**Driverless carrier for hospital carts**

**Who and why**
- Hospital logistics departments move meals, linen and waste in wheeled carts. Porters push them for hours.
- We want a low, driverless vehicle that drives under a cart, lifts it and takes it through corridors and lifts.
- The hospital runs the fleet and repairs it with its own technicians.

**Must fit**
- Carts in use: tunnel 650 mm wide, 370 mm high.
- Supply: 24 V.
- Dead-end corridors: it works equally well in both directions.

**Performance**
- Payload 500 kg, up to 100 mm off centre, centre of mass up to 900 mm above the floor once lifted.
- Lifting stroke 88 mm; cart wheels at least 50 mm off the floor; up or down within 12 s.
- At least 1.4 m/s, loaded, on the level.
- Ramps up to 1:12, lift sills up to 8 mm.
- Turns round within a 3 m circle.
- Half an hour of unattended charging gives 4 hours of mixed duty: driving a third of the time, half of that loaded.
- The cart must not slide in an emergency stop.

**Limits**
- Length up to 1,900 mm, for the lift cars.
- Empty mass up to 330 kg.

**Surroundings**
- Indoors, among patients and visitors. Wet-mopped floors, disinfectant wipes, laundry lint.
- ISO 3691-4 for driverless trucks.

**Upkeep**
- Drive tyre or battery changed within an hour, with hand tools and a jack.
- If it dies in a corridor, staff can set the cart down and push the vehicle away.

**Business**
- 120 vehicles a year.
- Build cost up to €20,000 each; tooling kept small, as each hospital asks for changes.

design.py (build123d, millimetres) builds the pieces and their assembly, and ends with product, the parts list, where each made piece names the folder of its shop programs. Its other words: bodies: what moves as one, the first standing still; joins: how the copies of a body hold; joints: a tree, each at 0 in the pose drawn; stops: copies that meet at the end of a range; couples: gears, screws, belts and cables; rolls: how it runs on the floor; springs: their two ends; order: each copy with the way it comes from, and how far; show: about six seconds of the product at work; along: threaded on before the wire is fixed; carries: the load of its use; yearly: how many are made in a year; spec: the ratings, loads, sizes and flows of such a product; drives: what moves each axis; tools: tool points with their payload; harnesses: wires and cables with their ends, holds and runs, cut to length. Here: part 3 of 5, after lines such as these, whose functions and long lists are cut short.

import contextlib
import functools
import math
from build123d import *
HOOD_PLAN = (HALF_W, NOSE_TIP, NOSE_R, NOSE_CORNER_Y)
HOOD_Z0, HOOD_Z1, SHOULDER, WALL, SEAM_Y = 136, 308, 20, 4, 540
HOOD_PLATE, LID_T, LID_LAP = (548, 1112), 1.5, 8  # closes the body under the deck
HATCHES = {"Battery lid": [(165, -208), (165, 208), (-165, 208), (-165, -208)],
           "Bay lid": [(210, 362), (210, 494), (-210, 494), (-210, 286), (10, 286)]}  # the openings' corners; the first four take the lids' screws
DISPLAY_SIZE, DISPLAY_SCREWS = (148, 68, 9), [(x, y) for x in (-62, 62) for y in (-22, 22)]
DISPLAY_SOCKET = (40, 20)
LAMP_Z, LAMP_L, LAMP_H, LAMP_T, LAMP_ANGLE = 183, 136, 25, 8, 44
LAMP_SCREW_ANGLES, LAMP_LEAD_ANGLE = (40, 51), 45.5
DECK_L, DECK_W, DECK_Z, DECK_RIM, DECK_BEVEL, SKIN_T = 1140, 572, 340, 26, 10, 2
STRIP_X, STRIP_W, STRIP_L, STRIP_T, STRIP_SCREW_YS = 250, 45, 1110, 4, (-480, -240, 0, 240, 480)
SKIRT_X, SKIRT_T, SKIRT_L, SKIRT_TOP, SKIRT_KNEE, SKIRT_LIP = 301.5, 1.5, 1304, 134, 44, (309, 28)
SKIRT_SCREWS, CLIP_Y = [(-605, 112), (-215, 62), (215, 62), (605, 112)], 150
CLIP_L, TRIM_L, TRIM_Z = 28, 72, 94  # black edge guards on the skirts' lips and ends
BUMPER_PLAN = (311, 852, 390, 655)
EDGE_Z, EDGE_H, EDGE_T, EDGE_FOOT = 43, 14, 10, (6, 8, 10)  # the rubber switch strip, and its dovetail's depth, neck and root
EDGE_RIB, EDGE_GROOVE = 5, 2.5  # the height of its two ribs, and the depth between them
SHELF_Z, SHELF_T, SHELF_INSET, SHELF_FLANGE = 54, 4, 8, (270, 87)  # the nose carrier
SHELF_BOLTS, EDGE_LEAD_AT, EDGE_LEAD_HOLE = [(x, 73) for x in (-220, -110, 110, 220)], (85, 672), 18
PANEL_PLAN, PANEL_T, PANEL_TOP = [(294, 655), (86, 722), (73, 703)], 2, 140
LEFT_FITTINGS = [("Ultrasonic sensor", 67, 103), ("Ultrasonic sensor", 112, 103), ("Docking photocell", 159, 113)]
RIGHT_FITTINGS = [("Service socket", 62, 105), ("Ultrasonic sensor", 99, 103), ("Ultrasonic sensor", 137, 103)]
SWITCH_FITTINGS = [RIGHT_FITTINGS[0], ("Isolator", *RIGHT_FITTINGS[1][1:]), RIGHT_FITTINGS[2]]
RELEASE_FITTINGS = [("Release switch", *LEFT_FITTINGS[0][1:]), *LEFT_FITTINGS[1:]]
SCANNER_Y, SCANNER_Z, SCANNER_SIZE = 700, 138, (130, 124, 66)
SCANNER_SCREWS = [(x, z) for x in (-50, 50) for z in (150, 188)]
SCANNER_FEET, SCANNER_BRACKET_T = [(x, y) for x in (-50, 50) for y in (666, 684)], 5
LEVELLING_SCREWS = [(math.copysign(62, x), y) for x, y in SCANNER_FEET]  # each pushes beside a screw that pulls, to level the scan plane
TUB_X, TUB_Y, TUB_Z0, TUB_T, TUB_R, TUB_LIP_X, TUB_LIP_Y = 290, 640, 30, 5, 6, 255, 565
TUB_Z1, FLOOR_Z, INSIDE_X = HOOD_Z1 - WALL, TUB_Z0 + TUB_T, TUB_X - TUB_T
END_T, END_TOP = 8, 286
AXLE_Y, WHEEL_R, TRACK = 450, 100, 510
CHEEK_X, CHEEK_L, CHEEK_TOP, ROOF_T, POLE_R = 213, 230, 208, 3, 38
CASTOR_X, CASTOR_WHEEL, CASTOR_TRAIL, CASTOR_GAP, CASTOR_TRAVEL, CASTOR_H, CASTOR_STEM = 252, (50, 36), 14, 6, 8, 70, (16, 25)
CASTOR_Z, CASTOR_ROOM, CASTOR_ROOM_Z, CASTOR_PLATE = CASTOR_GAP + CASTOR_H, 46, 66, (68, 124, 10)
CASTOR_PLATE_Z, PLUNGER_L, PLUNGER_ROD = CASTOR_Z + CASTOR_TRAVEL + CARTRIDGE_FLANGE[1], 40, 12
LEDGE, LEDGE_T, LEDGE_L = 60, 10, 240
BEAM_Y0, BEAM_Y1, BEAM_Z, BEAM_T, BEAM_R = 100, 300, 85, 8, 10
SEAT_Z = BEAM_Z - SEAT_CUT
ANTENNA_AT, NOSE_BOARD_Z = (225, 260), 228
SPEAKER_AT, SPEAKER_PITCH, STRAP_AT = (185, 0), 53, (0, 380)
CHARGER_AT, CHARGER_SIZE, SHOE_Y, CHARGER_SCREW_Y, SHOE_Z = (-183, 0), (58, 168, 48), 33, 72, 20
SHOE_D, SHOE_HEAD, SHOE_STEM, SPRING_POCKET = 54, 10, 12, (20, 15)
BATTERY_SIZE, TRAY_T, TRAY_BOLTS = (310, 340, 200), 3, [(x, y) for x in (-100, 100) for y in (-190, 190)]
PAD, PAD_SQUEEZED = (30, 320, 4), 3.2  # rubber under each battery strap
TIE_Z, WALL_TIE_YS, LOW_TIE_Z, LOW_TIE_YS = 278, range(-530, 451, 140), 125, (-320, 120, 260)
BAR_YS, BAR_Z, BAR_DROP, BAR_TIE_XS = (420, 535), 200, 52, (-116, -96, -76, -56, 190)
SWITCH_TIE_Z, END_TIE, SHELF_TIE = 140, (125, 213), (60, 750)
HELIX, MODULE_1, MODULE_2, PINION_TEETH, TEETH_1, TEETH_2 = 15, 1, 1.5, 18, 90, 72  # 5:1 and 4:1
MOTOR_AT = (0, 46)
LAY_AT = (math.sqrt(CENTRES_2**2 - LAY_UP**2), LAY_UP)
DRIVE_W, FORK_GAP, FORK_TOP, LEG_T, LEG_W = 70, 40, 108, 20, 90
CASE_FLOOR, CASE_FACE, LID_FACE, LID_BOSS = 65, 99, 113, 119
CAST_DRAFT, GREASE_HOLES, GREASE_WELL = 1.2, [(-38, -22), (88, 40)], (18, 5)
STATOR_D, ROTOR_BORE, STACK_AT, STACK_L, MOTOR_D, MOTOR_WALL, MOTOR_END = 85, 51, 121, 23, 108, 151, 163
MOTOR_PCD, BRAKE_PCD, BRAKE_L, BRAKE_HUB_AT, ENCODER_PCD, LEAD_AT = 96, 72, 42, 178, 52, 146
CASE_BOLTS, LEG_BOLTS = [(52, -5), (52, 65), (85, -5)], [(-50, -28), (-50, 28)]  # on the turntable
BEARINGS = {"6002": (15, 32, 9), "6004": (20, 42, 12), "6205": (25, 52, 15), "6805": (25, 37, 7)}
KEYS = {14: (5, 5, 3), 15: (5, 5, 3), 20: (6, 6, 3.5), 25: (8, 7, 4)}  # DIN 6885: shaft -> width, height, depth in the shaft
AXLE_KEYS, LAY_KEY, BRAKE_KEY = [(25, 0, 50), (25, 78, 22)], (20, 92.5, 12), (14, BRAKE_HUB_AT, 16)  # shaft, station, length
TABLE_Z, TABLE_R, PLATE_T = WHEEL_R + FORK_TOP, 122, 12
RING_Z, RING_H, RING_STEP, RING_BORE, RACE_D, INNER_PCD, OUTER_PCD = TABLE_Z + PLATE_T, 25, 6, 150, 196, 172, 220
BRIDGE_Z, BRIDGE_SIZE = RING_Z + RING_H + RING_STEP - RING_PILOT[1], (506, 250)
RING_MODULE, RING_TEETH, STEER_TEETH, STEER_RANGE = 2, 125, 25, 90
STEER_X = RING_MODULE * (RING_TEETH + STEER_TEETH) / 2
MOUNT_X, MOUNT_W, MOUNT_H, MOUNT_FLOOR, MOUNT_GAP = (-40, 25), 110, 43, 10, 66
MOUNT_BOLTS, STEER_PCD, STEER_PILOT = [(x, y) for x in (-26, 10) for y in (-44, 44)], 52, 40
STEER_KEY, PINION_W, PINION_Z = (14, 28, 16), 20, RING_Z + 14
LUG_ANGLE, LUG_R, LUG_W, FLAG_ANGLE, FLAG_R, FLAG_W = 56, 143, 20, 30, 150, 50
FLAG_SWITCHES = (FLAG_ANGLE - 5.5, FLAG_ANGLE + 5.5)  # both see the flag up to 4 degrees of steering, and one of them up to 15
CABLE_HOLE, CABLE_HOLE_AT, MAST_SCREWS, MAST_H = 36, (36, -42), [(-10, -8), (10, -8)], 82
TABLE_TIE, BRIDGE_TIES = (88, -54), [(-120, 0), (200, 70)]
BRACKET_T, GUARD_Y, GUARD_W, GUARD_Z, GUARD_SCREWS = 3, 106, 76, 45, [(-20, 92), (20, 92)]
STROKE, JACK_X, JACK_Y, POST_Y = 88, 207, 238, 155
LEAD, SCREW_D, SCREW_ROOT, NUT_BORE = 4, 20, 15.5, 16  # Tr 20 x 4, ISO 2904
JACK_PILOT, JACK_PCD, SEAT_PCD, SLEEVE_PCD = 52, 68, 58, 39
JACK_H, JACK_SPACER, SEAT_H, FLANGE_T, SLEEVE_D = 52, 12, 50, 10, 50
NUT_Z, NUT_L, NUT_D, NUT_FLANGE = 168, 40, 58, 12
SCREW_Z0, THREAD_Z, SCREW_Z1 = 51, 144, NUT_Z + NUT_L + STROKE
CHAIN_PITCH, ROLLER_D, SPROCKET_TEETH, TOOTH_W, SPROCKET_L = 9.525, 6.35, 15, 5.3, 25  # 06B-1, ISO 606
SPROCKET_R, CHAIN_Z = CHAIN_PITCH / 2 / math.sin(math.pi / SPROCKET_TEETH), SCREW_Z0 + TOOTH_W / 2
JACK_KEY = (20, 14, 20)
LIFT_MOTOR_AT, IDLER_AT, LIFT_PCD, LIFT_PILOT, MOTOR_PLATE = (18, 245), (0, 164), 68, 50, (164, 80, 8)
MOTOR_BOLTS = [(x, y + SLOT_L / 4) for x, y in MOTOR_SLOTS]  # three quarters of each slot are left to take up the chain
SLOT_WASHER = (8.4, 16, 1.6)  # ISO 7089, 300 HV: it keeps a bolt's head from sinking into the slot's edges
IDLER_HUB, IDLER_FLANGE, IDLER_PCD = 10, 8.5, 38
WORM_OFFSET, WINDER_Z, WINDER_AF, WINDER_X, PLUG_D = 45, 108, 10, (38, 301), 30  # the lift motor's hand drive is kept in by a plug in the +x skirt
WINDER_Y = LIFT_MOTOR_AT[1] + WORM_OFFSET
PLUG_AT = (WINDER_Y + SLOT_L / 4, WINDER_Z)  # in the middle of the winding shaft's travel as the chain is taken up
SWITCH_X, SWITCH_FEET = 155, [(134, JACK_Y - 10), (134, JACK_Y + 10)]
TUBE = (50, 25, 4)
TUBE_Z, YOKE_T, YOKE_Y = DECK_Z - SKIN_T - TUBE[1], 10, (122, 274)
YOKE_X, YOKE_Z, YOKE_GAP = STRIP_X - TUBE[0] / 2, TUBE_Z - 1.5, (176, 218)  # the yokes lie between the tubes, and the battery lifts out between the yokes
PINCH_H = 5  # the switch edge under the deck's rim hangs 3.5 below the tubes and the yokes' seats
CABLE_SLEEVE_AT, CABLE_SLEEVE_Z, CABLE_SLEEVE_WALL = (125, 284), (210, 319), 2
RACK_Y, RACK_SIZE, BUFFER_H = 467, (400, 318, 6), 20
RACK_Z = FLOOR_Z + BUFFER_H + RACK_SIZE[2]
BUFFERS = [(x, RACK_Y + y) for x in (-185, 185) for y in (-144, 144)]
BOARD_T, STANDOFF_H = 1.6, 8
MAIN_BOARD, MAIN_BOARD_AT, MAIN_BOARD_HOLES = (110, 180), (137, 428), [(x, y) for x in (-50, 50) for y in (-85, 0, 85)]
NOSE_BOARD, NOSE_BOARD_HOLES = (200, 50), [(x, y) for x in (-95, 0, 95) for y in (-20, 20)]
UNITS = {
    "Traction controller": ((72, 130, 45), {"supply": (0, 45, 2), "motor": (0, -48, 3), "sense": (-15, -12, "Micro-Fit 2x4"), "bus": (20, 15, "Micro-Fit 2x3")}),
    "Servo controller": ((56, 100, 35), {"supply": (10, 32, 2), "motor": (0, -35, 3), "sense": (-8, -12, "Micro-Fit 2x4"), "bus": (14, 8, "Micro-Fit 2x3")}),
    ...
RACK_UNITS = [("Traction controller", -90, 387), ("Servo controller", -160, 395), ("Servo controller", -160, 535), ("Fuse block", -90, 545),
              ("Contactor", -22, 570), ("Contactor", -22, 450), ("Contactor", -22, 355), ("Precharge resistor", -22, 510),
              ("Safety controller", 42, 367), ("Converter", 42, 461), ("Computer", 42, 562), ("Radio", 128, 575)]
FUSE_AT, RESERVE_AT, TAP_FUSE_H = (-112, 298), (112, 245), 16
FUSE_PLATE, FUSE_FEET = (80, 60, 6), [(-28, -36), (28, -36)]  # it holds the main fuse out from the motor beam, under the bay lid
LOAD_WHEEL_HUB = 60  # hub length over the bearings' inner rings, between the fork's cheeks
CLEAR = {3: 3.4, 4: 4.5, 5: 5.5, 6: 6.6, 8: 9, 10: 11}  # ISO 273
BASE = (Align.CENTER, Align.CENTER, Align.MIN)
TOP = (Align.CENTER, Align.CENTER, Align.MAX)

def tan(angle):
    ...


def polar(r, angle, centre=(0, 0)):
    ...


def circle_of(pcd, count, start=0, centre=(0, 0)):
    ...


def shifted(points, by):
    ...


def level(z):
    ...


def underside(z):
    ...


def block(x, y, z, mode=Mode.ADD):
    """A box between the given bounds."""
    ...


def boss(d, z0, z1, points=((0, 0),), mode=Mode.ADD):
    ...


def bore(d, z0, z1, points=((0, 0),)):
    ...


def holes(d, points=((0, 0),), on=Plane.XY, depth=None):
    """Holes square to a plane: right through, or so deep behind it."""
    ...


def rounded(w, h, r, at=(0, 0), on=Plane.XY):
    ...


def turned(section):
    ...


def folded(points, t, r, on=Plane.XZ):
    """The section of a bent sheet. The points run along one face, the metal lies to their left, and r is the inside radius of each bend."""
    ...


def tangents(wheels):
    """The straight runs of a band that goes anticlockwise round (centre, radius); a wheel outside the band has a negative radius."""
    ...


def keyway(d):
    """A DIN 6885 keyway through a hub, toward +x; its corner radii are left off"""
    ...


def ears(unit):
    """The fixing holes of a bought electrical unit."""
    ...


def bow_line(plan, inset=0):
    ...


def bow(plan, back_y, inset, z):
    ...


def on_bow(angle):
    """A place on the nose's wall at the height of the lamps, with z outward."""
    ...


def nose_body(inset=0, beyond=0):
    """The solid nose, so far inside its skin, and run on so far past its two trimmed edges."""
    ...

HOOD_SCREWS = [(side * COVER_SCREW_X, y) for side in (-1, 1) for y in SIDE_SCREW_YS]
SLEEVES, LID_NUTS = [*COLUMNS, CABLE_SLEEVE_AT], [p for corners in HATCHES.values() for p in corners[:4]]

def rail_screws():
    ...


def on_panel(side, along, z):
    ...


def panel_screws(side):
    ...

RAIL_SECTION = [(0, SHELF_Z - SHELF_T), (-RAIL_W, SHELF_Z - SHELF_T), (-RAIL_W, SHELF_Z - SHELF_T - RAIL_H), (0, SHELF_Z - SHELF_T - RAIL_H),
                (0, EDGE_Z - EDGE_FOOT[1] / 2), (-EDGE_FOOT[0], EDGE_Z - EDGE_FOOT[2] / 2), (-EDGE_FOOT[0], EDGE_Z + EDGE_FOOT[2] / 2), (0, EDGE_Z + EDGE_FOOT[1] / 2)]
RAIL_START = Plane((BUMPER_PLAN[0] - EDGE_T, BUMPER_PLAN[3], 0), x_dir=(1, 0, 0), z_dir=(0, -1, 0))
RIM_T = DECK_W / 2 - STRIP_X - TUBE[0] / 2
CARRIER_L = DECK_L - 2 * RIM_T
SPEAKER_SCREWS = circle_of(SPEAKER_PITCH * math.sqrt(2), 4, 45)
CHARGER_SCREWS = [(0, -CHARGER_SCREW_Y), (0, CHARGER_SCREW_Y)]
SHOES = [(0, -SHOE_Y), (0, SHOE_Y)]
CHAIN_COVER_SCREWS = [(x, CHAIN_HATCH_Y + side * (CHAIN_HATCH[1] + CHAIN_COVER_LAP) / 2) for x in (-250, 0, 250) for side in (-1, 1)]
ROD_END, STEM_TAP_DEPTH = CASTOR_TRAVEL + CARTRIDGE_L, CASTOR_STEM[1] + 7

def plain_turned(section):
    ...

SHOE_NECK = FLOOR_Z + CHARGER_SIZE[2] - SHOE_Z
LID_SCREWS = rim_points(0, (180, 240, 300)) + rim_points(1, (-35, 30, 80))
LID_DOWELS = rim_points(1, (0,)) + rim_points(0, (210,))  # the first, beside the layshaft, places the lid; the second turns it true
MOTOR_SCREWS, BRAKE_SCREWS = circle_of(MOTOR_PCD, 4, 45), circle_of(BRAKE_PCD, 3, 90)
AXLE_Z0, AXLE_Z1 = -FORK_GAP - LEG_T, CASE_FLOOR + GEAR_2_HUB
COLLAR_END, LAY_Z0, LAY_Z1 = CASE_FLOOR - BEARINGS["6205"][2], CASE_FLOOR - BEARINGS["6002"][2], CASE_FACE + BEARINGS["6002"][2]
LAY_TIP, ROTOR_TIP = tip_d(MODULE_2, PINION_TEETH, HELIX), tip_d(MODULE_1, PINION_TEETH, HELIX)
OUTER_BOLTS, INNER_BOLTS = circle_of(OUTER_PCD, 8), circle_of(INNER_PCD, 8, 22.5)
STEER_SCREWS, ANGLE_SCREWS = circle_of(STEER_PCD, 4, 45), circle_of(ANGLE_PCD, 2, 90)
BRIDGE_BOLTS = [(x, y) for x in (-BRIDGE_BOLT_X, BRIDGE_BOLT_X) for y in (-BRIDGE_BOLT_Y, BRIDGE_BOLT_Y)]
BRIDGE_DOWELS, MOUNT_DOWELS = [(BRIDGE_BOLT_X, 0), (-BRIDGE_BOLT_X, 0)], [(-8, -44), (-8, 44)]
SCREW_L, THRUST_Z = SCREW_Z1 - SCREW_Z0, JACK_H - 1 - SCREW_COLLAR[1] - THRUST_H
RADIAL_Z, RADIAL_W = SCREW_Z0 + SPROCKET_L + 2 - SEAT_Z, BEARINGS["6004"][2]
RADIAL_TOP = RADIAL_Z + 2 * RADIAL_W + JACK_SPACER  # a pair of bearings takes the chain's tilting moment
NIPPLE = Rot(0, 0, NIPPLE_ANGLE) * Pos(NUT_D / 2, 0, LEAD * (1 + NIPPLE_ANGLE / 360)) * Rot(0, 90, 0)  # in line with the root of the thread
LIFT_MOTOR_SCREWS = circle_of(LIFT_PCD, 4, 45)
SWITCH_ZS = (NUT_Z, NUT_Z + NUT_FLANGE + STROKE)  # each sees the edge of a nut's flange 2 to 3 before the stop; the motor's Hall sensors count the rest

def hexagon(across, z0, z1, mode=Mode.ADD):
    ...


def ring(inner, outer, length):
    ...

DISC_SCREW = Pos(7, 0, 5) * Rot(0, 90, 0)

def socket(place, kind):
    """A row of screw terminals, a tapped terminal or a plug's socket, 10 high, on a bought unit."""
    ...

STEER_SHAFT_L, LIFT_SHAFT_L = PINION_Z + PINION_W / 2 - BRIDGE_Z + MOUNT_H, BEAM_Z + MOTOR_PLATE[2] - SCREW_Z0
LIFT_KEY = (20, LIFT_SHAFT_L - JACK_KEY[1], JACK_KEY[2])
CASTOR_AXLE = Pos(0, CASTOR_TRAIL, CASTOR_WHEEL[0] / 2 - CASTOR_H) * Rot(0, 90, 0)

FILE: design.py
def make_angle_encoder_shaft():
    with BuildPart() as shaft:
        turned([(0, -37), (8, -37, 0.5), (8, 11), (0, 11)])
        block((3.5, 4), (-4, 4), (-37, -16), Mode.SUBTRACT)
    return shaft.part


def sprocket_teeth():
    """A tooth gap points along +x."""
    boss(2 * SPROCKET_R + 3.5, -TOOTH_W / 2, TOOTH_W / 2)
    with BuildSketch(mode=Mode.PRIVATE) as gaps:
        with PolarLocations(SPROCKET_R, SPROCKET_TEETH):
            Circle(0.51 * ROLLER_D)
            Polygon((-1.5, -2.87), (3, -5.3), (3, 5.3), (-1.5, 2.87), align=None)
    extrude(gaps.sketch, TOOTH_W, both=True, mode=Mode.SUBTRACT)


def make_sprocket():
    with BuildPart() as sprocket:
        sprocket_teeth()
        boss(34, 0, SPROCKET_L - TOOTH_W / 2)
        holes(20.02)
        keyway(20)
    return sprocket.part


def make_idler():
    with BuildPart() as idler:
        sprocket_teeth()
        boss(32, -4.5, 4.5)
        holes(18.1)
    return idler.part


def make_idler_hub():
    return ring(10.2, 18, IDLER_HUB)


JACKS = [(-JACK_X, JACK_Y), (-JACK_X, -JACK_Y), (JACK_X, -JACK_Y), (JACK_X, JACK_Y)]
CHAIN_WHEELS = [(p, SPROCKET_R) for p in (*JACKS, LIFT_MOTOR_AT)] + [(IDLER_AT, -SPROCKET_R)]


def bearing_to(a, b):
    return math.degrees(math.atan2(b[1] - a[1], b[0] - a[0]))


@functools.cache
def chain_pins():
    """Where the chain's pins lie, and for each wheel the angle of one that it carries."""
    runs, legs, step = tangents(CHAIN_WHEELS), [], 360 / SPROCKET_TEETH
    for k, (centre, r) in enumerate(CHAIN_WHEELS):
        on, off, hand = bearing_to(centre, runs[k - 1][1]), bearing_to(centre, runs[k][0]), math.copysign(1, r)
        legs.append((on, hand, hand * (off - on) % 360 / step, math.dist(*runs[k]) / CHAIN_PITCH))
    total = sum(wrap + straight for _, _, wrap, straight in legs)
    count = 2 * round(total / 2)
    pins, angles, s = [], [], -legs[0][0] / step % 1
    for (centre, _), run, (on, hand, wrap, straight) in zip(CHAIN_WHEELS, runs, legs):
        angles.append(on + hand * s * step)
        while s < wrap + straight and len(pins) < count:
            pins.append(polar(SPROCKET_R, on + hand * s * step, centre) if s < wrap else polar((s - wrap) * CHAIN_PITCH, bearing_to(*run), run[0]))
            s += total / count
        s -= wrap + straight
    return pins, angles


def make_chain():
    ends, links = circle_of(CHAIN_PITCH, 2), []
    for inside, outside, d, reach in ((2.86, 4.26, ROLLER_D, 2.86), (4.32, 5.37, 3.28, 6.75)):  # an inner and an outer link
        with BuildPart() as link:
            with BuildSketch(level(inside), level(-outside)):
                SlotCenterToCenter(CHAIN_PITCH, 8.2)
            extrude(amount=outside - inside)
            boss(d, -reach, reach, ends)
            if d == ROLLER_D:
                holes(3.5, ends)
        links.append(link.part.solid())
    pins = chain_pins()[0]
    places = [Pos((a[0] + b[0]) / 2, (a[1] + b[1]) / 2) * Rot(0, 0, bearing_to(a, b)) for a, b in zip(pins, pins[1:] + pins[:1])]
    return Part(Compound([links[k % 2].moved(place) for k, place in enumerate(places)]).wrapped)


def make_bellows():
    """Its cuff is stretched over the jack housing's neck."""
    length, folds = NUT_Z - SEAT_Z - JACK_H, 18
    outer = [(41 + 17 * (k % 2), 2 + (length - 4) * k / folds) for k in range(folds + 1)]
    cuff = [(34, 0), (50.9, 0), (50.9, -4), (55, -4), (55, 1.5), (41, 1.5)]
    return plain_turned([*cuff, *outer, (41, length - 1.5), (55, length - 1.5), (55, length), (34, length), *[(d - 7, z) for d, z in outer[::-1]]])


def make_unit(unit):
    (w, length, h), ports = UNITS[unit]
    with BuildPart() as case:
        extrude(rounded(w, length + 20, 3), 3)
        extrude(rounded(w, length, 3), h)
        holes(CLEAR[4], ears(unit))
        for x, y, kind in ports.values():
            socket(Pos(x, y, h), kind)
    return case.part


def make_tap_fuse():
    """It screws into a contactor's terminal, so that no thin wire lies ahead of it."""
    with BuildPart() as holder:
        extrude(rounded(14, 14, 2), TAP_FUSE_H)
        boss(5, -7, 0)
        socket(Pos(0, 0, TAP_FUSE_H), 1)
    return holder.part


BATTERY_PLUG = Pos(-135, BATTERY_SIZE[1] / 2, 160) * Rot(-90, 0, 90)
BATTERY_DATA = Pos(-55, BATTERY_SIZE[1] / 2, 170) * Rot(-90, 0, 0)


def make_battery():
    with BuildPart() as battery:
        Box(*BATTERY_SIZE, align=BASE)
        fillet(battery.edges(), 5)
        top = BATTERY_SIZE[2]
        for y in (-110, 110):  # two sunk bar handles, for hands or a hoist's hooks
            block((-60, 60), (y - 40, y + 40), (top - 45, top), Mode.SUBTRACT)
            with Locations(Pos(0, y, top - 9) * Rot(0, 90, 0)):
                Cylinder(8, 120)
        socket(BATTERY_DATA, "Micro-Fit 2x2")
        with Locations(BATTERY_PLUG):
            Box(36, 16.5, 15.5, align=TOP, mode=Mode.SUBTRACT)  # SB50
            Box(2, 16.5, 15.5, align=TOP)
    return battery.part


def make_battery_pad():
    with BuildPart() as pad:
        Box(*PAD, align=TOP)
    return pad.part


def make_rubber_mount():
    with BuildPart() as mount:
        boss(16, 0, BUFFER_H)
        boss(5, -TUB_T, 0)
        holes(5, on=level(BUFFER_H), depth=7)
    return mount.part


def make_loudspeaker():
    with BuildPart() as speaker:
        extrude(rounded(66, 66, 7), 2)
        turned([(0, 2), (62, 2), (36, 18), (45, 18), (45, 33, 1), (0, 33)])
        Cone(28, 8, 12, align=BASE, mode=Mode.SUBTRACT)
        holes(CLEAR[4], SPEAKER_SCREWS)
    return speaker.part


def make_antistatic_strap():
    with BuildPart() as strap:
        extrude(folded([(-12, -2), (14, -2), (50, 0.5 - TUB_Z0), (75, 0.5 - TUB_Z0)], 2, 6, Plane.YZ), 12, both=True)
        holes(CLEAR[6])
    return strap.part


def barrel_sensor():
    return plain_turned([(0, 0), (12, 0, 0.6), (12, 46), (10, 46), (10, 50), (0, 50)])


def eared_box(w, length, h, pitch):
    with BuildPart() as case:
        extrude(rounded(16, pitch + 12, 4), 3)
        extrude(rounded(w, length, 4), h)
        holes(CLEAR[4], circle_of(pitch, 2, 90))
    return case.part


def make_ultrasonic_sensor():
    with BuildPart() as sensor:
        turned([(0, -24), (18, -24, 1), (18, 0), (29, 0), (29, 1), (18, 1), (18, 18, 0.5), (0, 18)])
        hexagon(24, 1, 5)
        bore(13, 16, 18)
    return sensor.part


def make_transducer():
    return plain_turned([(0, 16), (13, 16), (13, 17.5), (0, 17.5)])


def make_docking_photocell():
    with BuildPart() as cell:
        turned([(0, -24), (12, -24, 1), (12, 14, 0.5), (9, 14), (9, 13), (0, 13)])
        hexagon(17, 0, 4)
    return cell.part


def make_service_socket():
    return plain_turned([(0, -14), (12, -14, 0.6), (12, 0), (19, 0), (19, 3), (16, 3), (16, 14, 1), (7, 14), (7, 13), (0, 13)])


ISOLATOR_DEPTH = 30
ISOLATOR_PORT, AUXILIARY_PORT = Pos(0, -20, -22) * Rot(90, 0, 0), Pos(0, -6, -PANEL_T - ISOLATOR_DEPTH) * Rot(180, 0, 0)


def make_isolator():
    with BuildPart() as switch:
        extrude(rounded(42, 40, 4, on=level(-PANEL_T)), -ISOLATOR_DEPTH)
        boss(22, -PANEL_T, 8)
        socket(ISOLATOR_PORT, 2)
        socket(AUXILIARY_PORT, 2)
    return switch.part


def make_isolator_knob():
    with BuildPart() as knob:
        turned([(22, 0), (32, 0), (32, 12, 2), (0, 12), (0, 8.5), (22, 8.5)])
        extrude(rounded(30, 9, 3, on=level(12)), 16)
    return knob.part


RELEASE_DEPTH = 22

RELEASE_PORT = Pos(0, 0, -RELEASE_DEPTH) * Rot(180, 0, 0)


def make_release_switch():
    with BuildPart() as switch:
        add(button_body(22, 30, 8, 18, RELEASE_DEPTH))
        socket(RELEASE_PORT, "Micro-Fit 2x4")
    return switch.part


def make_release_key():
    with BuildPart() as key:
        boss(18, 5, 10)
        with BuildSketch(Plane.YZ):
            with Locations((0, 12)):
                Rectangle(8, 6)
            with Locations((0, 23)):
                RectangleRounded(22, 18, 6)
            with Locations((0, 27)):
                Circle(2.5, mode=Mode.SUBTRACT)
        extrude(amount=1, both=True)
    return key.part


SCANNER_PORT = Pos(-SCANNER_SIZE[0] / 2, 30, 36) * Rot(0, -90, 0)


def make_scanner():
    w, length, h = SCANNER_SIZE
    with BuildPart() as housing:
        block((-w / 2, w / 2), (0, length), (0, h))
        fillet(housing.edges().filter_by(Axis.Z).group_by(Axis.Y)[-1], 40)
        fillet(housing.edges().group_by(Axis.Z)[-1], 3)
        holes(5, shifted(SCANNER_SCREWS, (0, -SCANNER_Z)), Plane.XZ, 9)
        socket(SCANNER_PORT, "Micro-Fit 2x5")
    return housing.part


def make_scanner_hood():
    with BuildPart() as hood:
        with Locations((0, 68)):
            Cone(42, 54, 72, align=TOP)
        boss(92, -80, -72, [(0, 68)])
        extrude(rounded(SCANNER_SIZE[0], 26, 4, (0, 13)), -80)
    return hood.part


def make_safety_edge():
    with BuildPart() as edge:
        with BuildSketch(RAIL_START) as section:
            with Locations((0, EDGE_Z - 0.5)):
                Rectangle(EDGE_T - EDGE_GROOVE, EDGE_H - 1, align=(Align.MIN, Align.CENTER))
                with GridLocations(0, EDGE_H - 1 - EDGE_RIB, 1, 2):
                    Rectangle(EDGE_T, EDGE_RIB, align=(Align.MIN, Align.CENTER))
            fillet(section.vertices().group_by(Axis.X)[-1], EDGE_GROOVE - 0.5)
            Polygon(*[(x, EDGE_Z + 1.1 * (z - EDGE_Z)) for x, z in RAIL_SECTION[:3:-1]], align=None)  # a tenth over the rail's dovetail
        sweep(path=bow_line(BUMPER_PLAN, EDGE_T))
    return edge.part


PINCH_LEAD = (215, 90, 5)


def make_pinch_strip():
    x, y, z = PINCH_LEAD
    with BuildPart() as strip:
        extrude(rounded(DECK_W - 2, DECK_L - 2, 2), -PINCH_H)
        extrude(rounded(DECK_W - 2 * RIM_T + 2, CARRIER_L + 2, 2), -PINCH_H, mode=Mode.SUBTRACT)
        block((x, DECK_W / 2 - 5), (y - 5, y + 5), (-3, -1))  # flat tail
        block((x, x + 8), (y - 5, y + 5), (-3, z + 3))
    return strip.part


def edge_guard(length):
    with BuildPart() as clip:
        extrude(rounded(9, 18, 3, (-SKIRT_T / 2, 2), Plane.XZ), length / 2, both=True)
        block((-SKIRT_T, 0), (-length / 2, length / 2), (0, 12), Mode.SUBTRACT)
    return clip.part


@functools.cache
def make_left_lamp():
    with BuildPart() as lamp:
        with BuildSketch(Plane(on_bow(LAMP_ANGLE))):
            SlotOverall(LAMP_L, LAMP_H)
        extrude(amount=20, both=True)
        extrude(bow(HOOD_PLAN, SEAM_Y, 1 - LAMP_T, HOOD_Z0), 100, dir=(0, 0, 1), mode=Mode.INTERSECT)
        outward = on_bow(LAMP_ANGLE).z_axis
        rim = lamp.edges().filter_by(lambda e: e.geom_type != GeomType.LINE and (e.center() - outward.position).dot(outward.direction) > -15)
        fillet(rim, 4)
        add(nose_body(), mode=Mode.SUBTRACT)
        with Locations(*[on_bow(a) for a in LAMP_SCREW_ANGLES]):
            Cylinder(2, 13.6, mode=Mode.SUBTRACT)
        with Locations(on_bow(LAMP_LEAD_ANGLE) * Pos(0, 0, -6)):
            Cylinder(4.6, 8, align=BASE)
            Box(6, 4.7, 5, align=BASE, mode=Mode.SUBTRACT)  # JST PH, 2 pins
    return lamp.part


def make_right_lamp():
    with BuildPart() as lamp:
        mirror(make_left_lamp(), Plane.YZ)
    return lamp.part


def button_body(barrel, bezel, height, cap, contacts):
    """Bezel, threaded barrel and contact block of a panel button; the cap sits 3 deep in the bezel."""
    with BuildPart() as body:
        turned([(0, -contacts), (barrel - 1, -contacts, 1), (barrel - 1, -14), (barrel, -14), (barrel, 0), (bezel, 0), (bezel, height, min(height / 3, 3)), (cap, height), (cap, height - 3), (0, height - 3)])
    return body.part


def button_cap(d, z0, z1):
    with BuildPart() as cap:
        boss(d, z0, z1)
        fillet(cap.edges().group_by(Axis.Z)[-1], d / 8)
    return cap.part


def make_stop_head():
    with BuildPart() as head:
        boss(40, 22, 35)
        fillet(head.edges().group_by(Axis.Z)[-1], 7)
        fillet(head.edges().group_by(Axis.Z)[0], 1.5)
        boss(24, 9, 22)
        bore(20, 34, 35)
    return head.part


def make_stop_legend():
    return plain_turned([(22.3, 0), (58, 0), (66, 10), (63, 10), (56, 1), (22.3, 1)])


DISPLAY_PORT = Pos(*DISPLAY_SOCKET) * Rot(180, 0, 0)


def make_display():
    with BuildPart() as case:
        extrude(rounded(*DISPLAY_SIZE[:2], 4), DISPLAY_SIZE[2])
        chamfer(case.edges().group_by(Axis.Z)[-1], 1.5)
        block((-20, 56), (-14, 14), (DISPLAY_SIZE[2] - 1, DISPLAY_SIZE[2]), Mode.SUBTRACT)
        holes(3, DISPLAY_SCREWS, underside(0), 7)
        socket(DISPLAY_PORT, "Micro-Fit 2x2")
    return case.part


def make_display_glass():
    with BuildPart() as glass:
        block((-20, 56), (-14, 14), (DISPLAY_SIZE[2] - 1, DISPLAY_SIZE[2]))
    return glass.part


def make_display_keys():
    with BuildPart() as keys:
        with BuildSketch(level(DISPLAY_SIZE[2])):
            with Locations((-47, 4)), GridLocations(13, 11, 3, 4):
                RectangleRounded(11, 9, 1)
            with Locations((20, 23)), GridLocations(17, 0, 5, 1):
                RectangleRounded(14, 8, 1)
        extrude(amount=0.8)
    return keys.part


def make_antenna():
    return plain_turned([(0, -22), (6.2, -22), (6.2, -14), (12, -14, 0.6), (12, 0), (22, 0), (18, 40, 3), (0, 40)])


# ================================================================ places, joins and order of assembly
PLACES, BODIES, JOINS, STEPS, FASTENERS = {}, {"frame": []}, [], [[]], {}
UP, DOWN, RIGHT, LEFT, BACK, FRONT = (0, 0, 1), (0, 0, -1), (1, 0, 0), (-1, 0, 0), (0, 1, 0), (0, -1, 0)
HERE, FLIP = Location(), Rot(180, 0, 0)
STANDARDS = {"Cap screw": "ISO4762", "Button screw": "ISO7380", "Countersunk screw": "ISO10642", "Set screw": "ISO4026"}


def point(place, x=0, y=0, z=0):
    return [round(v, 3) for v in (place * Pos(x, y, z)).position]


def heading(place, x=0, y=0, z=1):
    return [round(v, 5) for v in (place * Pos(x, y, z)).position - place.position]


def copy(piece, place, body="frame", **joins):
    """One more copy of a piece; joins are given as kind=other copy."""
    PLACES.setdefault(piece, []).append(place)
    name = f"{piece}-{len(PLACES[piece])}"
    BODIES.setdefault(body, []).append(name)
    JOINS.extend([name, other, kind] for kind, other in joins.items())
    return name


def place_of(name):
    piece, _, number = name.rpartition("-")
    return PLACES[piece][int(number) - 1]


def step(names, way=None, travel=400, **how):
    STEPS[-1].append({"put": names, **({"from": way, "travel": travel} if way else {}), **how})
    return names[0]


def put(piece, place, way=UP, body="frame", travel=400, **joins):
    return step([copy(piece, place, body, **joins)], way, travel)


@contextlib.contextmanager
def bench(group, way=UP, travel=400, **how):
    """What is put inside is built aside, and then goes in as one."""
    STEPS.append([])
    yield
    steps = STEPS.pop()
    STEPS[-1].append({"group": group, "steps": steps})
    step([f"@{group}"], way, travel, **how)


def screws(kind, m, length, face, points=((0, 0),), body="frame", **how):
    """Screws whose heads bear on a face; they come in along its z. All that touch no plastic are set with thread locker."""
    piece = f"{kind} M{m}x{length}"
    if kind in STANDARDS:
        FASTENERS[piece] = {"bought": f"{STANDARDS[kind]} M{m}x{length}", "finish": "blackened steel" if kind == "Countersunk screw" else "zinc steel"}
    step([copy(piece, face * Pos(*p), body) for p in points], None if how else heading(face), length + 5, **how)


def washered(kind, length, face, points=((0, 0),)):
    """M5 screws on large washers, for plastics and rubber."""
    step([copy("Large washer M5", face * Pos(*p)) for p in points], heading(face), 30)
    screws(kind, 5, length, face * Pos(0, 0, 1), points)


def bearing(number, place, way, still, turning, **joins):
    """The joins are those of the inner ring; the press bears on that ring alone."""
    step([copy(f"Bearing {number} outer ring", place, still), copy(f"Bearing {number} inner ring", place, turning, **joins)], way)


def key(shaft, d, middle, length, body):
    width, height, depth = KEYS[d]
    place = shaft * Pos(d / 2 - depth, 0, middle) * Rot(0, 90, 0)
    put(f"Key {width}x{height}x{length}", place, heading(place), body, 12)


def end_washer(piece, t, m, face, body):
    name = put(piece, face, heading(face), body, 30)
    screws("Button screw", m, 12, face * Pos(0, 0, t), body=body)
    return name


def tie_mount(place, on, body="frame", inside=False):
    name = copy("Tie mount", place, body, glue=on)
    return step([name], path=[heading(place, z=45), [0, 0, 300]]) if inside else step([name], heading(place), 12)


def barrel(piece, tip, nut_at):
    """An M12 sensor that is screwed in until its face stands at tip, and locked."""
    name = put(piece, tip, heading(tip), travel=60)
    put("Lock nut M12", tip * Pos(0, 0, nut_at), heading(tip), travel=55)
    return name


def meshed(angle, teeth, other_teeth, toward):
    """The angle of a gear that lies toward that way from one that stands at the given angle."""
    return toward + 180 + (180 - (angle - toward) * teeth) / other_teeth


# The frame is MAG welded in a fixture and then powder coated.
NOSES = {"front": Rot(0, 0, 180), "rear": HERE}
KINGPIN = Pos(0, -AXLE_Y, 0)
SIDES = {"right": Rot(0, 0, 0), "left": Rot(0, 0, 180)}
tub = put("Tub", HERE, None)
put("Lift beam", NOSES["front"], FRONT, travel=600, weld=tub)
put("Motor beam", HERE, BACK, travel=600, weld=tub)
for side in SIDES.values():
    put("Ledge", KINGPIN * side * Pos(INSIDE_X, 0, BRIDGE_Z), FRONT, weld=tub)
    fork = put("Wheel fork", Pos(0, AXLE_Y) * side, BACK, weld=tub)
    JOINS.append([put("Wheel roof", Pos(0, AXLE_Y, CHEEK_TOP) * side, BACK, weld=fork), tub, "weld"])
END_WALLS = {end: put("End wall", nose * Pos(0, TUB_Y), heading(nose, *BACK), weld=tub) for end, nose in NOSES.items()}
for side in SIDES.values():
    step([copy("Castor plate", KINGPIN * side, weld=tub)], path=[heading(side, -70, 0, 0), [0, 0, 300]])
WALL_TIES = {(side, y): tie_mount(Pos(side * INSIDE_X, y, TIE_Z) * Rot(0, -side * 90, 90), tub, inside=True) for side in (1, -1) for y in WALL_TIE_YS}
LOW_TIES = {(-1, y): tie_mount(Pos(-INSIDE_X, y, LOW_TIE_Z) * Rot(0, 90, 90), tub, inside=True) for y in LOW_TIE_YS}
END_MOUNTS = {(end, side): tie_mount(nose * Pos(side * END_TIE[0], TUB_Y, END_TIE[1]) * Rot(-90, 0, 0), END_WALLS[end]) for end, nose in NOSES.items() for side in (1, -1)}

# Load wheels, each with a magnet ring and a Hall sensor.
for name, side in SIDES.items():
    axle, body = Pos(0, AXLE_Y, WHEEL_R) * side * Rot(0, 90, 0), f"{name} wheel"
    with bench(body, DOWN):
        wheel = axle * Pos(0, 0, (TRACK - LOAD_WHEEL_HUB) / 2)
        hub = step([copy("Load wheel", wheel, body), copy("Load tyre", wheel, body), copy("Load wheel bearings", wheel)])
        put("Magnet ring", wheel * Pos(0, 0, 1), heading(axle, *DOWN), body, glue=hub)
    put("Wheel spacer", axle * Pos(0, 0, CHEEK_X + TUB_T), DOWN)
    put("Load axle", axle * Pos(0, 0, TUB_X) * FLIP, heading(axle), travel=100)  # draws out behind the skirt
    put("Axle nut", axle * Pos(0, 0, CHEEK_X) * FLIP, heading(axle, *DOWN), travel=30)

# Support castors. Unscrewed by 20, their cartridges lift the drive wheel off the floor, so that even a vehicle with a seized drive can be pushed.
CASTORS = {name: KINGPIN * Pos(way * CASTOR_X, 0, CASTOR_Z) for name, way in zip(SIDES, (1, -1))}
for name, stem in CASTORS.items():
    body, flange = f"{name} plunger", stem * Pos(0, 0, CASTOR_TRAVEL)
    with bench(f"{name} castor", DOWN):
        put("Guide bush", flange, DOWN, press=put("Castor cartridge", flange, None))
        put("Castor spring", stem * Pos(0, 0, PLUNGER_L), DOWN)
        with bench(body, DOWN):
            put("Castor plunger", stem, None, body)
            step([copy("Castor stem", stem, body), copy("Castor fork", stem, f"{name} castor"), copy("Castor wheel", stem * CASTOR_AXLE, f"{name} castor wheel")], DOWN)
        end_washer("End washer", 3, 6, stem * Pos(0, 0, ROD_END), body)

# Under and on the floor: charging shoes, loudspeaker, antistatic strap.
CHARGER = Pos(*CHARGER_AT, FLOOR_Z)
SHOE_PLACES = {body: Pos(*p, SHOE_Z) for body, p in zip(("plus shoe", "minus shoe"), shifted(SHOES, CHARGER_AT))}
put("Contact block", CHARGER)
washered("Cap screw", 55, CHARGER * Pos(0, 0, CHARGER_SIZE[2]), CHARGER_SCREWS)
for body, shoe in SHOE_PLACES.items():
    put("Shoe spring", shoe * Pos(0, 0, SHOE_HEAD), DOWN)
    put("Charging shoe", shoe, DOWN, body)
    put("Nut M8", shoe * Pos(0, 0, SHOE_NECK), UP, body)
    put("Nut M8", shoe * Pos(0, 0, SHOE_NECK + 8.5), UP, body)
put("Loudspeaker", Pos(*SPEAKER_AT, FLOOR_Z))
screws("Button screw", 4, 6, Pos(*SPEAKER_AT, FLOOR_Z + 2), SPEAKER_SCREWS)
put("Antistatic strap", Pos(*STRAP_AT, TUB_Z0), DOWN)
washered("Button screw", 8, Pos(*STRAP_AT, TUB_Z0 - 2) * FLIP)

# The steered drive is built on a bench.
HUB = Plane((0, -AXLE_Y, WHEEL_R), x_dir=BACK, z_dir=RIGHT).location
LAY_TURN = meshed(0, TEETH_2, PINION_TEETH, bearing_to((0, 0), LAY_AT))
LAY, MOTOR = HUB * Pos(*LAY_AT) * Rot(0, 0, LAY_TURN), HUB * Pos(*MOTOR_AT)
ROTOR = MOTOR * Rot(0, 0, meshed(LAY_TURN, TEETH_1, PINION_TEETH, bearing_to(LAY_AT, MOTOR_AT)))
TABLE, BRIDGE = KINGPIN * Pos(0, 0, RING_Z), KINGPIN * Pos(0, 0, BRIDGE_Z + PLATE_T)
STEERER = KINGPIN * Pos(-STEER_X, 0, BRIDGE_Z - MOUNT_H)
with bench("steered drive"):
    case = put("Gear case", HUB, None, "fork")
    screws("Button screw", 6, 8, HUB * Pos(0, 0, FORK_GAP) * FLIP, [(x, -y) for x, y in GREASE_HOLES], "fork")
    with bench("gear shafts", RIGHT):  # each gets its gear and bearings first; then both slide into the case together, in mesh
        shaft = put("Drive axle", HUB, None, "drive wheel")
        bearing("6205", HUB * Pos(0, 0, COLLAR_END), RIGHT, "fork", "drive wheel", press=shaft)
        key(HUB, *AXLE_KEYS[1], "drive wheel")
        put("Output gear", HUB, RIGHT, "drive wheel", press=shaft)
        end_washer("Axle washer", 3, 6, HUB * Pos(0, 0, AXLE_Z1), "drive wheel")
        with bench("layshaft", heading(HUB, *polar(1, bearing_to((0, 0), LAY_AT)), 0), 60):
            shaft = put("Layshaft", LAY, None, "layshaft")
            key(LAY, *LAY_KEY, "layshaft")
            put("Lay gear", LAY, RIGHT, "layshaft", press=shaft)
            bearing("6002", LAY * Pos(0, 0, LAY_Z0), LEFT, "fork", "layshaft", press=shaft)
            bearing("6002", LAY * Pos(0, 0, CASE_FACE), RIGHT, "fork", "layshaft", press=shaft)
    step([copy("Dowel 4x16", HUB * Pos(*p, CASE_FACE - 8), "fork", press=case) for p in LID_DOWELS], RIGHT)
    put("Gear lid", HUB, RIGHT, "fork")  # on liquid sealant; the case is packed with grease
    screws("Cap screw", 5, 25, HUB * Pos(0, 0, LID_FACE), LID_SCREWS, "fork")
    put("Shaft seal", HUB * Pos(0, 0, FORK_GAP), LEFT, "fork", press=case)
    key(HUB, *AXLE_KEYS[0], "drive wheel")
    with bench("rotor", RIGHT, 60, lead=-math.pi * (ROTOR_TIP - 2 * MODULE_1) / tan(HELIX), at=point(MOTOR)):
        shaft = put("Rotor shaft", ROTOR, None, "rotor")
        put("Traction rotor", ROTOR * Pos(0, 0, STACK_AT), LEFT, "rotor", glue=shaft)
        bearing("6805", MOTOR * Pos(0, 0, LID_BOSS - BEARINGS["6805"][2]), LEFT, "fork", "rotor", press=shaft)
        bearing("6002", MOTOR * Pos(0, 0, MOTOR_WALL), RIGHT, "fork", "rotor", press=shaft)
    with bench("stator", RIGHT):
        put("Traction stator", MOTOR * Pos(0, 0, STACK_AT), LEFT, "fork", glue=put("Motor housing", MOTOR, None, "fork"))
    screws("Cap screw", 5, 60, MOTOR * Pos(0, 0, MOTOR_END), MOTOR_SCREWS, "fork")
    key(ROTOR, *BRAKE_KEY, "rotor")
    step([copy("Brake", MOTOR * Pos(0, 0, MOTOR_END), "fork"), copy("Brake disc", ROTOR * Pos(0, 0, MOTOR_END), "rotor")], RIGHT)
    TAIL = MOTOR * Pos(0, 0, MOTOR_END + BRAKE_L)
    screws("Cap screw", 4, 50, TAIL, BRAKE_SCREWS, "fork")
    step([copy("Motor encoder", TAIL, "fork"), copy("Encoder disc", TAIL, "rotor")], RIGHT)
    screws("Set screw", 3, 3, TAIL * DISC_SCREW, body="rotor", path=[heading(TAIL, 25, 0, 0)])
    screws("Cap screw", 3, 8, TAIL * Pos(0, 0, 2), circle_of(ENCODER_PCD, 2, 135), "fork")
    step([copy("Drive wheel", HUB, "drive wheel"), copy("Drive tyre", HUB, "drive wheel")], LEFT)
    put("Axle spacer", HUB * Pos(0, 0, AXLE_Z0 + BEARINGS["6205"][2]), LEFT, "drive wheel")
    with bench("fork leg", LEFT):
        put("Fork leg", HUB, None, "fork")
        bearing("6205", HUB * Pos(0, 0, AXLE_Z0), LEFT, "fork", "drive wheel")
    end_washer("Axle washer", 3, 6, HUB * Pos(0, 0, AXLE_Z0) * FLIP, "drive wheel")
    with bench("turntable"):
        table = put("Turntable", KINGPIN * Pos(0, 0, TABLE_Z), None, "fork")
        for side in SIDES.values():
            under = KINGPIN * side * Pos(0, 0, TABLE_Z)
            put("Splash guard", under, DOWN, "fork")
            screws("Button screw", 4, 8, under * Pos(0, 0, -LID_T) * Rot(0, 180, 0), GUARD_SCREWS, "fork")
    screws("Countersunk screw", 8, 25, TABLE, CASE_BOLTS + LEG_BOLTS, "fork")
    put("Turntable grommet", KINGPIN * Pos(*CABLE_HOLE_AT, TABLE_Z), UP, "fork", 30, snap=table)
    TABLE_MOUNT = tie_mount(KINGPIN * Pos(*TABLE_TIE, TABLE_Z) * FLIP, table, "fork")
    mast = put("Cable mast", TABLE, UP, "fork")
    screws("Cap screw", 4, 10, TABLE * Pos(0, 0, BRACKET_T), MAST_SCREWS, "fork")
    MAST_MOUNT = tie_mount(TABLE * Pos(0, -26, MAST_H - 10) * Rot(90, 0, 0), mast, "fork")
    step([copy("Slewing gear", TABLE, "fork"), copy("Slewing ring", TABLE)], UP)
    screws("Cap screw", 8, 25, TABLE * Pos(0, 0, RING_H - 9), OUTER_BOLTS, "fork")
    with bench("drive bridge"):
        bridge = put("Drive bridge", KINGPIN * Pos(0, 0, BRIDGE_Z), None)
        ANGLE_ENCODER = BRIDGE * Pos(STEER_X, 0)
        turned_shaft = ANGLE_ENCODER * Rot(0, 0, meshed(0, RING_TEETH, STEER_TEETH, 0))
        step([copy("Angle encoder", ANGLE_ENCODER), copy("Angle encoder shaft", turned_shaft, "encoder pinion")], UP)
        screws("Cap screw", 4, 10, ANGLE_ENCODER * Pos(0, 0, 3), ANGLE_SCREWS)
        pinion = turned_shaft * Pos(0, 0, PINION_Z - BRIDGE_Z - PLATE_T - 4)
        put("Encoder pinion", pinion, DOWN, "encoder pinion")
        screws("Set screw", 4, 8, pinion * Pos(11.5, 0, 10) * Rot(0, 90, 0), body="encoder pinion")
        BRIDGE_MOUNTS = [tie_mount(BRIDGE * Pos(*p) * Rot(0, 0, 90), bridge) for p in BRIDGE_TIES]
    screws("Countersunk screw", 8, 25, BRIDGE, INNER_BOLTS)
    with bench("steering motor", LEFT):
        put("Steering mount", STEERER, None)
        turned_shaft = STEERER * Rot(0, 0, meshed(0, RING_TEETH, STEER_TEETH, 180))
        step([copy("Steering motor", STEERER * Rot(0, 0, 90)), copy("Steering motor shaft", turned_shaft, "steering pinion")], DOWN)
        screws("Cap screw", 5, 20, STEERER * Pos(0, 0, MOUNT_FLOOR), STEER_SCREWS)
        key(turned_shaft, *STEER_KEY, "steering pinion")
        put("Steering pinion", turned_shaft * Pos(0, 0, STEER_SHAFT_L - PINION_W / 2), UP, "steering pinion")
        end_washer("Pinion washer", 1.5, 5, turned_shaft * Pos(0, 0, STEER_SHAFT_L), "steering pinion")
    step([copy("Dowel 6x20", BRIDGE * Pos(-STEER_X, 0) * Pos(*p, -20), press="Steering mount-1") for p in MOUNT_DOWELS], UP)
    screws("Countersunk screw", 8, 25, BRIDGE * Pos(-STEER_X, 0), MOUNT_BOLTS)
    STEER_SWITCHES = [barrel("Inductive switch", TABLE * Pos(*polar(FLAG_R, angle), 2), BRIDGE_Z + PLATE_T - RING_Z - 2) for angle in FLAG_SWITCHES]
step([copy("Dowel 6x20", BRIDGE * Pos(*p, -PLATE_T - LEDGE_T), press=f"Ledge-{k}") for k, p in enumerate(BRIDGE_DOWELS, 1)], UP)
screws("Cap screw", 10, 25, BRIDGE, BRIDGE_BOLTS)

# Four screw jacks and four guide posts stand on the two beams; one chain links the jacks under them.
TOOTH = 360 / SPROCKET_TEETH
INWARD = [180 * (x > 0) for x, _ in JACKS]
for k, ((x, y), inward, pin) in enumerate(zip(JACKS, INWARD, chain_pins()[1]), 1):
    turn = inward - 120 * (x * y > 0)  # each grease nipple points up to the drive lid or the bay lid
    jack, body = Pos(x, y, SEAT_Z) * Rot(0, 0, turn), f"screw {k}"
    spindle = Pos(x, y, SCREW_Z0) * Rot(0, 0, turn + (pin - turn + TOOTH / 2) % TOOTH - TOOTH / 2)
    with bench(f"jack {k}"):
        shaft, thrust = put("Lift screw", spindle, None, body), jack * Pos(0, 0, THRUST_Z)
        step([copy("Thrust housing washer", thrust), copy("Thrust balls", thrust, body), copy("Thrust shaft washer", thrust, body, press=shaft)], DOWN)
        housing = put("Jack housing", jack, DOWN)
        bearing("6004", jack * Pos(0, 0, RADIAL_TOP - RADIAL_W), DOWN, "frame", body, press=shaft)
        between = jack * Pos(0, 0, RADIAL_Z + RADIAL_W)
        step([copy("Inner spacer", between, body), copy("Outer spacer", between)], DOWN)
        bearing("6004", jack * Pos(0, 0, RADIAL_Z), DOWN, "frame", body, press=shaft)
        put("Shim ring", spindle * Pos(0, 0, SPROCKET_L), DOWN, body)
        key(spindle, *JACK_KEY, body)
        put("Sprocket", spindle * Pos(0, 0, TOOTH_W / 2), DOWN, body)
        end_washer("End washer", 3, 6, spindle * FLIP, body)
    screws("Cap screw", 8, 20, jack * Pos(0, 0, FLANGE_T), circle_of(JACK_PCD, 3))
    put("Bellows", jack * Pos(0, 0, JACK_H), press=housing)
    nut = jack * Pos(0, 0, NUT_Z - SEAT_Z)
    with bench(f"nut {k}", UP, SCREW_Z1 - NUT_Z + 8, lead=LEAD, at=point(jack)):
        put("Nut sleeve", nut * Pos(0, 0, NUT_FLANGE), None, "deck")
        put("Lift nut", nut, DOWN, "deck")
        screws("Cap screw", 5, 16, nut * Pos(0, 0, 5.5) * FLIP, circle_of(SLEEVE_PCD, 3), "deck")
        put("Grease nipple", nut * NIPPLE * Rot(0, 0, 180), heading(nut * NIPPLE), "deck", 20)
    put("Stop collar", spindle * Pos(0, 0, SCREW_L), UP, body)
    screws("Cap screw", 8, 16, spindle * Pos(0, 0, SCREW_L + 5), body=body)
    foot = Pos(x, math.copysign(POST_Y, y), SEAT_Z) * Rot(0, 0, inward)
    with bench(f"post {k}"):
        put("Guide post", foot, UP, press=put("Post seat", foot, None))
    screws("Cap screw", 8, 20, foot * Pos(0, 0, FLANGE_T), circle_of(SEAT_PCD, 3))
    with bench(f"guide {k}"):
        put("Guide bush", foot * Pos(0, 0, SEAT_H), DOWN, "deck", press=put("Guide sleeve", foot * Pos(0, 0, SEAT_H), None, "deck"))
IDLER = Pos(*IDLER_AT, CHAIN_Z) * Rot(0, 0, chain_pins()[1][5])
put("Idler post", Pos(*IDLER_AT, BEAM_Z - BEAM_T), DOWN)
screws("Cap screw", 6, 16, Pos(*IDLER_AT, BEAM_Z - BEAM_T - IDLER_FLANGE) * FLIP, circle_of(IDLER_PCD, 3))
step([copy("Idler hub", IDLER * Pos(0, 0, -IDLER_HUB / 2)), copy("Idler", IDLER, "idler")], DOWN)
screws("Cap screw", 10, 25, IDLER * Pos(0, 0, -IDLER_HUB / 2) * FLIP)
LIFTER, WINDER = Pos(*LIFT_MOTOR_AT, BEAM_Z + MOTOR_PLATE[2]) * FLIP, Pos(WINDER_X[0], WINDER_Y, WINDER_Z) * Rot(0, 90, 0)
with bench("lift motor"):
    turned_shaft = LIFTER * Rot(0, 0, -chain_pins()[1][4])
    put("Motor plate", LIFTER, None)
    step([copy("Lift motor", LIFTER * Rot(0, 0, -90)), copy("Lift motor shaft", turned_shaft, "lift shaft"), copy("Lift motor worm", WINDER, "winder")], UP)
    screws("Countersunk screw", 5, 16, LIFTER * Pos(0, 0, MOTOR_PLATE[2]), LIFT_MOTOR_SCREWS)
    key(turned_shaft, *LIFT_KEY, "lift shaft")
    put("Sprocket", turned_shaft * Pos(0, 0, LIFT_SHAFT_L - TOOTH_W / 2) * FLIP, DOWN, "lift shaft")
    end_washer("End washer", 3, 6, turned_shaft * Pos(0, 0, LIFT_SHAFT_L), "lift shaft")
step([copy("Washer M8", LIFTER * FLIP * Pos(*p)) for p in MOTOR_BOLTS], UP, 30)
screws("Cap screw", 8, 20, LIFTER * FLIP * Pos(0, 0, SLOT_WASHER[2]), MOTOR_BOLTS)
step([copy("Chain", Pos(0, 0, CHAIN_Z))], in_place="threaded")
for nose in NOSES.values():
    put("Chain cover", nose * Pos(0, 0, TUB_Z0 - LID_T), DOWN)
    screws("Low screw", 5, 6, nose * Pos(0, 0, TUB_Z0 - LID_T) * Rot(0, 180, 0), CHAIN_COVER_SCREWS)
put("Winding shaft", WINDER, RIGHT, "winder")  # a 10 mm socket on a cordless driver sets a cart down without power, at 20 turns for each lead
bracket = put("Switch bracket", Pos(SWITCH_X, JACK_Y, BEAM_Z))
screws("Cap screw", 4, 10, Pos(0, 0, BEAM_Z + TUB_T), SWITCH_FEET)
SWITCH_MOUNT = tie_mount(Pos(SWITCH_X - TUB_T, JACK_Y, SWITCH_TIE_Z) * Rot(0, -90, 90), bracket)
LIFT_SWITCHES = [barrel("Inductive switch", Pos(JACK_X - 31, JACK_Y, z) * Rot(0, -90, 0), JACK_X - 31 - SWITCH_X + TUB_T) for z in SWITCH_ZS]


def fit_unit(unit, place):
    name = put(unit, place)
    screws("Cap screw", 4, 10, place * Pos(0, 0, 3), ears(unit))
    return name


def fit_board(board, face, mounting):
    step([copy("Standoff", face * Pos(*p)) for p in mounting], heading(face), 20)
    name = put(board, face * Pos(0, 0, STANDOFF_H), heading(face))
    screws("Cap screw", 3, 6, face * Pos(0, 0, STANDOFF_H + BOARD_T), mounting)
    return name


# The electronics plate stands on four rubber mounts between the load wheels, and the battery between the jacks.
TAPS = {side: Pos(*UNITS["Contactor"][1][f"{side} tap"][:2], UNITS["Contactor"][0][2] + 10) for side in ("in", "out")}
step([copy("Rubber mount", Pos(*p, FLOOR_Z)) for p in BUFFERS], UP)
with bench("electronics"):
    put("Electronics plate", Pos(0, RACK_Y, RACK_Z - RACK_SIZE[2]), None)
    for unit, x, y in RACK_UNITS:
        fit_unit(unit, Pos(x, y, RACK_Z))
    TAP_FUSES = [put("Tap fuse", place_of(f"Contactor-{k}") * TAPS[side]) for k, side in ((2, "in"), (2, "out"), (3, "out"))]
    fit_board("Interface board", Pos(*MAIN_BOARD_AT, RACK_Z), MAIN_BOARD_HOLES)
screws("Button screw", 5, 12, Pos(0, 0, RACK_Z), BUFFERS)
WHEEL_SENSORS = [barrel("Wheel sensor", Pos(0, AXLE_Y, WHEEL_R + POLE_R) * side * Pos(INSIDE_X - LOAD_WHEEL_HUB - 0.5, 0) * Rot(0, -90, 0), INSIDE_X - LOAD_WHEEL_HUB - 0.5 - CHEEK_X) for side in SIDES.values()]
for y in BAR_YS:
    put("Lacing bar", Pos(0, y, BAR_Z))
    for side in SIDES.values():
        screws("Button screw", 5, 10, Pos(0, y, BAR_Z - BAR_DROP) * side * Pos(CHEEK_X - TUB_T, 0) * Rot(0, -90, 0), path=[heading(side, -15, 0, 0), [0, -18, 0], [0, 0, 300]])
BAR_MOUNTS = [tie_mount(Pos(x, BAR_YS[0], BAR_Z) * Rot(0, 0, 90), "Lacing bar-1") for x in BAR_TIE_XS]
FUSE_SEAT = Pos(*FUSE_AT, BEAM_Z + FUSE_PLATE[2])
put("Fuse plate", Pos(*FUSE_AT, BEAM_Z))
screws("Button screw", 6, 12, FUSE_SEAT, FUSE_FEET)
fit_unit("Main fuse", FUSE_SEAT * Rot(0, 0, 90))
fit_unit("Reserve supply", NOSES["front"] * Pos(*RESERVE_AT, BEAM_Z) * Rot(0, 0, 90))
BATTERY = Pos(0, 0, BEAM_Z + TRAY_T)
put("Battery tray", Pos(0, 0, BEAM_Z))
put("Battery", BATTERY)

for k, (x, _) in enumerate(TRAY_BOLTS[::2], 1):
    with bench(f"strap {k}"):
        put("Battery pad", BATTERY * Pos(x, 0, BATTERY_SIZE[2] + PAD_SQUEEZED), DOWN, glue=put("Battery strap", BATTERY * Pos(x, 0), None))
screws("Cap screw", 8, 16, BATTERY * Pos(0, 0, TRAY_T), TRAY_BOLTS)

# Each end: nose board, nose carrier with bumper, scanner and two sensor panels.
PANELS = {"front": [("Release panel", RELEASE_FITTINGS), ("Right panel", RIGHT_FITTINGS)], "rear": [("Left panel", LEFT_FITTINGS), ("Switch panel", SWITCH_FITTINGS)]}
FITTED, SHELF_MOUNTS, COVERS = {}, {}, {}
for end, nose in NOSES.items():
    forward, wall = heading(nose, *BACK), nose * Plane((0, TUB_Y, 0), x_dir=LEFT, z_dir=BACK).location
    fit_board("Nose board", wall * Pos(0, NOSE_BOARD_Z), NOSE_BOARD_HOLES)
    with bench(f"{end} bumper", forward):
        rail = put("Bumper rail", nose, None)
        put("Safety edge", nose, forward, press=rail)
        carrier = put("Nose carrier", nose)
        put("Nose grommet", nose * Pos(*EDGE_LEAD_AT, SHELF_Z - SHELF_T), travel=30, snap=carrier)
        SHELF_MOUNTS[end] = tie_mount(nose * Pos(*SHELF_TIE, SHELF_Z - SHELF_T) * Rot(180, 0, 60), carrier)
        screws("Countersunk screw", 4, 12, nose * Pos(0, 0, SHELF_Z), rail_screws())
    screws("Cap screw", 8, 12, wall * Pos(0, 0, SHELF_T), SHELF_BOLTS)
    with bench(f"{end} scanner", None, path=[[0, 0, 15], heading(nose, 0, 220, 0)]):
        put("Scanner bracket", nose, None)
        step([copy(piece, nose * Pos(0, SCANNER_Y, SCANNER_Z)) for piece in ("Scanner", "Scanner hood")], forward)
        screws("Button screw", 5, 12, nose * Pos(0, SCANNER_Y - SCANNER_BRACKET_T) * Plane.XZ.location, SCANNER_SCREWS)
    screws("Button screw", 4, 10, nose * Pos(0, 0, SHELF_Z + SCANNER_BRACKET_T), SCANNER_FEET)
    screws("Set screw", 4, 8, nose * Pos(0, 0, SHELF_Z + 8), LEVELLING_SCREWS)
    for side, (panel, fittings) in zip((1, -1), PANELS[end]):
        with bench(f"{end} {panel.lower()}"):
            put(panel, nose, None)
            for fitting, along, z in fittings:
                place = nose * on_panel(side, along, z)
                out, back = heading(place), heading(place, *DOWN)
                if fitting == "Isolator":
                    name = put(fitting, place, back, travel=20)
                    put("Isolator knob", place, out)
                elif fitting == "Release switch":
                    name = step([copy(fitting, place), copy("Release key", place)], out)
                    put("Button nut M22", place * Pos(0, 0, -PANEL_T) * FLIP, back, travel=40)
                else:
                    name = step([copy(piece, place) for piece in [fitting] + ["Transducer"] * (fitting == "Ultrasonic sensor")], out)
                    put("Lock nut M18" if fitting == "Ultrasonic sensor" else "Lock nut M12", place * Pos(0, 0, -PANEL_T) * FLIP, back, travel=30)
                FITTED.setdefault((end, side), []).append(name)
        screws("Button screw", 4, 6, nose * Pos(0, 0, SHELF_Z + PANEL_T), panel_screws(side))
for side in (-1, 1):
    place = Pos(side * ANTENNA_AT[0], TUB_Y, ANTENNA_AT[1]) * Rot(-90, 0, 0)
    put("Antenna", place, BACK)
    put("Lock nut M12", place * Pos(0, 0, -END_T) * FLIP, FRONT, travel=25)
LAST_INSIDE = STEPS[0][-1]["put"][0]

# Skirts and side covers; the hood plate holds them down, and a wiper seals it round each sleeve.
for side, piece in zip(SIDES.values(), ("Winding skirt", "Skirt")):
    flank, outward = side * Plane.YZ.location, heading(side, *RIGHT)
    step([copy("Skirt spacer", flank * Pos(*p, TUB_X)) for p in SKIRT_SCREWS], outward)
    skirt = put(piece, side, outward)
    screws("Button screw", 5, 18, flank * Pos(0, 0, SKIRT_X), SKIRT_SCREWS)
    lean = math.degrees(math.atan2(SKIRT_X - SKIRT_LIP[0], SKIRT_KNEE - SKIRT_LIP[1]))
    for way in (-1, 1):
        for guard, place in (("Skirt clip", Pos(SKIRT_LIP[0], way * CLIP_Y, SKIRT_LIP[1]) * Rot(0, lean, 0)), ("Skirt trim", Pos(SKIRT_X, way * SKIRT_L / 2, TRIM_Z) * Rot(way * 90, 0, 0))):
            put(guard, side * place, heading(side * place, *DOWN), travel=15, clamp=skirt)
    put("Side cover", side, outward)
put("Hole plug", Plane.YZ.location * Pos(*PLUG_AT, SKIRT_X), RIGHT, travel=20, snap="Winding skirt-1")
HOOD_TOP = Pos(0, 0, HOOD_Z1 + LID_T)
with bench("hood plate"):
    hood = put("Hood plate", Pos(0, 0, HOOD_Z1), None)
    step([copy("Clinch nut", Pos(*p, HOOD_Z1) * FLIP, press=hood) for p in LID_NUTS], DOWN)
    step([copy("Wiper ring", Pos(*p, HOOD_Z1) * FLIP, glue=hood) for p in SLEEVES], DOWN)
put("Drive lid", Pos(0, 0, HOOD_Z1))
screws("Low screw", 5, 12, HOOD_TOP, HOOD_SCREWS)


def fit_lid(lid):
    """These lids lie inside the deck's carrier, and come off with the deck down."""
    put(lid, HOOD_TOP)
    screws("Low screw", 5, 6, HOOD_TOP * Pos(0, 0, LID_T), HATCHES[lid][:4])


# The deck's carrier is welded from four tubes and two yokes, and bolted to the eight sleeves.
with bench("deck carrier"):
    tube_z = TUBE_Z + TUBE[1] / 2
    first = put("Long tube", Pos(STRIP_X, 0, tube_z) * Rot(0, 0, 90), None, "deck")
    across = [put("Cross tube", nose * Pos(0, (CARRIER_L - TUBE[0]) / 2, tube_z), LEFT, "deck", weld=first) for nose in NOSES.values()]
    across += [put("Lift yoke", nose * Pos(0, 0, YOKE_Z), LEFT, "deck", weld=first) for nose in NOSES.values()]
    second = put("Long tube", SIDES["left"] * Pos(STRIP_X, 0, tube_z) * Rot(0, 0, 90), LEFT, "deck")
    JOINS += [[piece, second, "weld"] for piece in across]
    put("Cable sleeve", Pos(*CABLE_SLEEVE_AT, CABLE_SLEEVE_Z[0]), DOWN, "deck", weld=across[-1])
    for rim, width, turn, tube in (("Side rim", DECK_W, -90, first), ("Short rim", DECK_W, -90, first), ("Side rim", DECK_W, 90, second), ("Short rim", DECK_W, 90, second),
                                   ("End rim", DECK_L, 180, across[0]), ("End rim", DECK_L, 0, across[1])):
        edge = Rot(0, 0, turn) * Pos(0, width / 2, DECK_Z)
        put(rim, edge, heading(edge, *BACK), "deck", glue=tube)
    put("Pinch strip", Pos(0, 0, DECK_Z - DECK_RIM), DOWN, "deck", glue="Side rim-1")  # a finger under the falling deck meets it first, and the lift stops within 1 mm
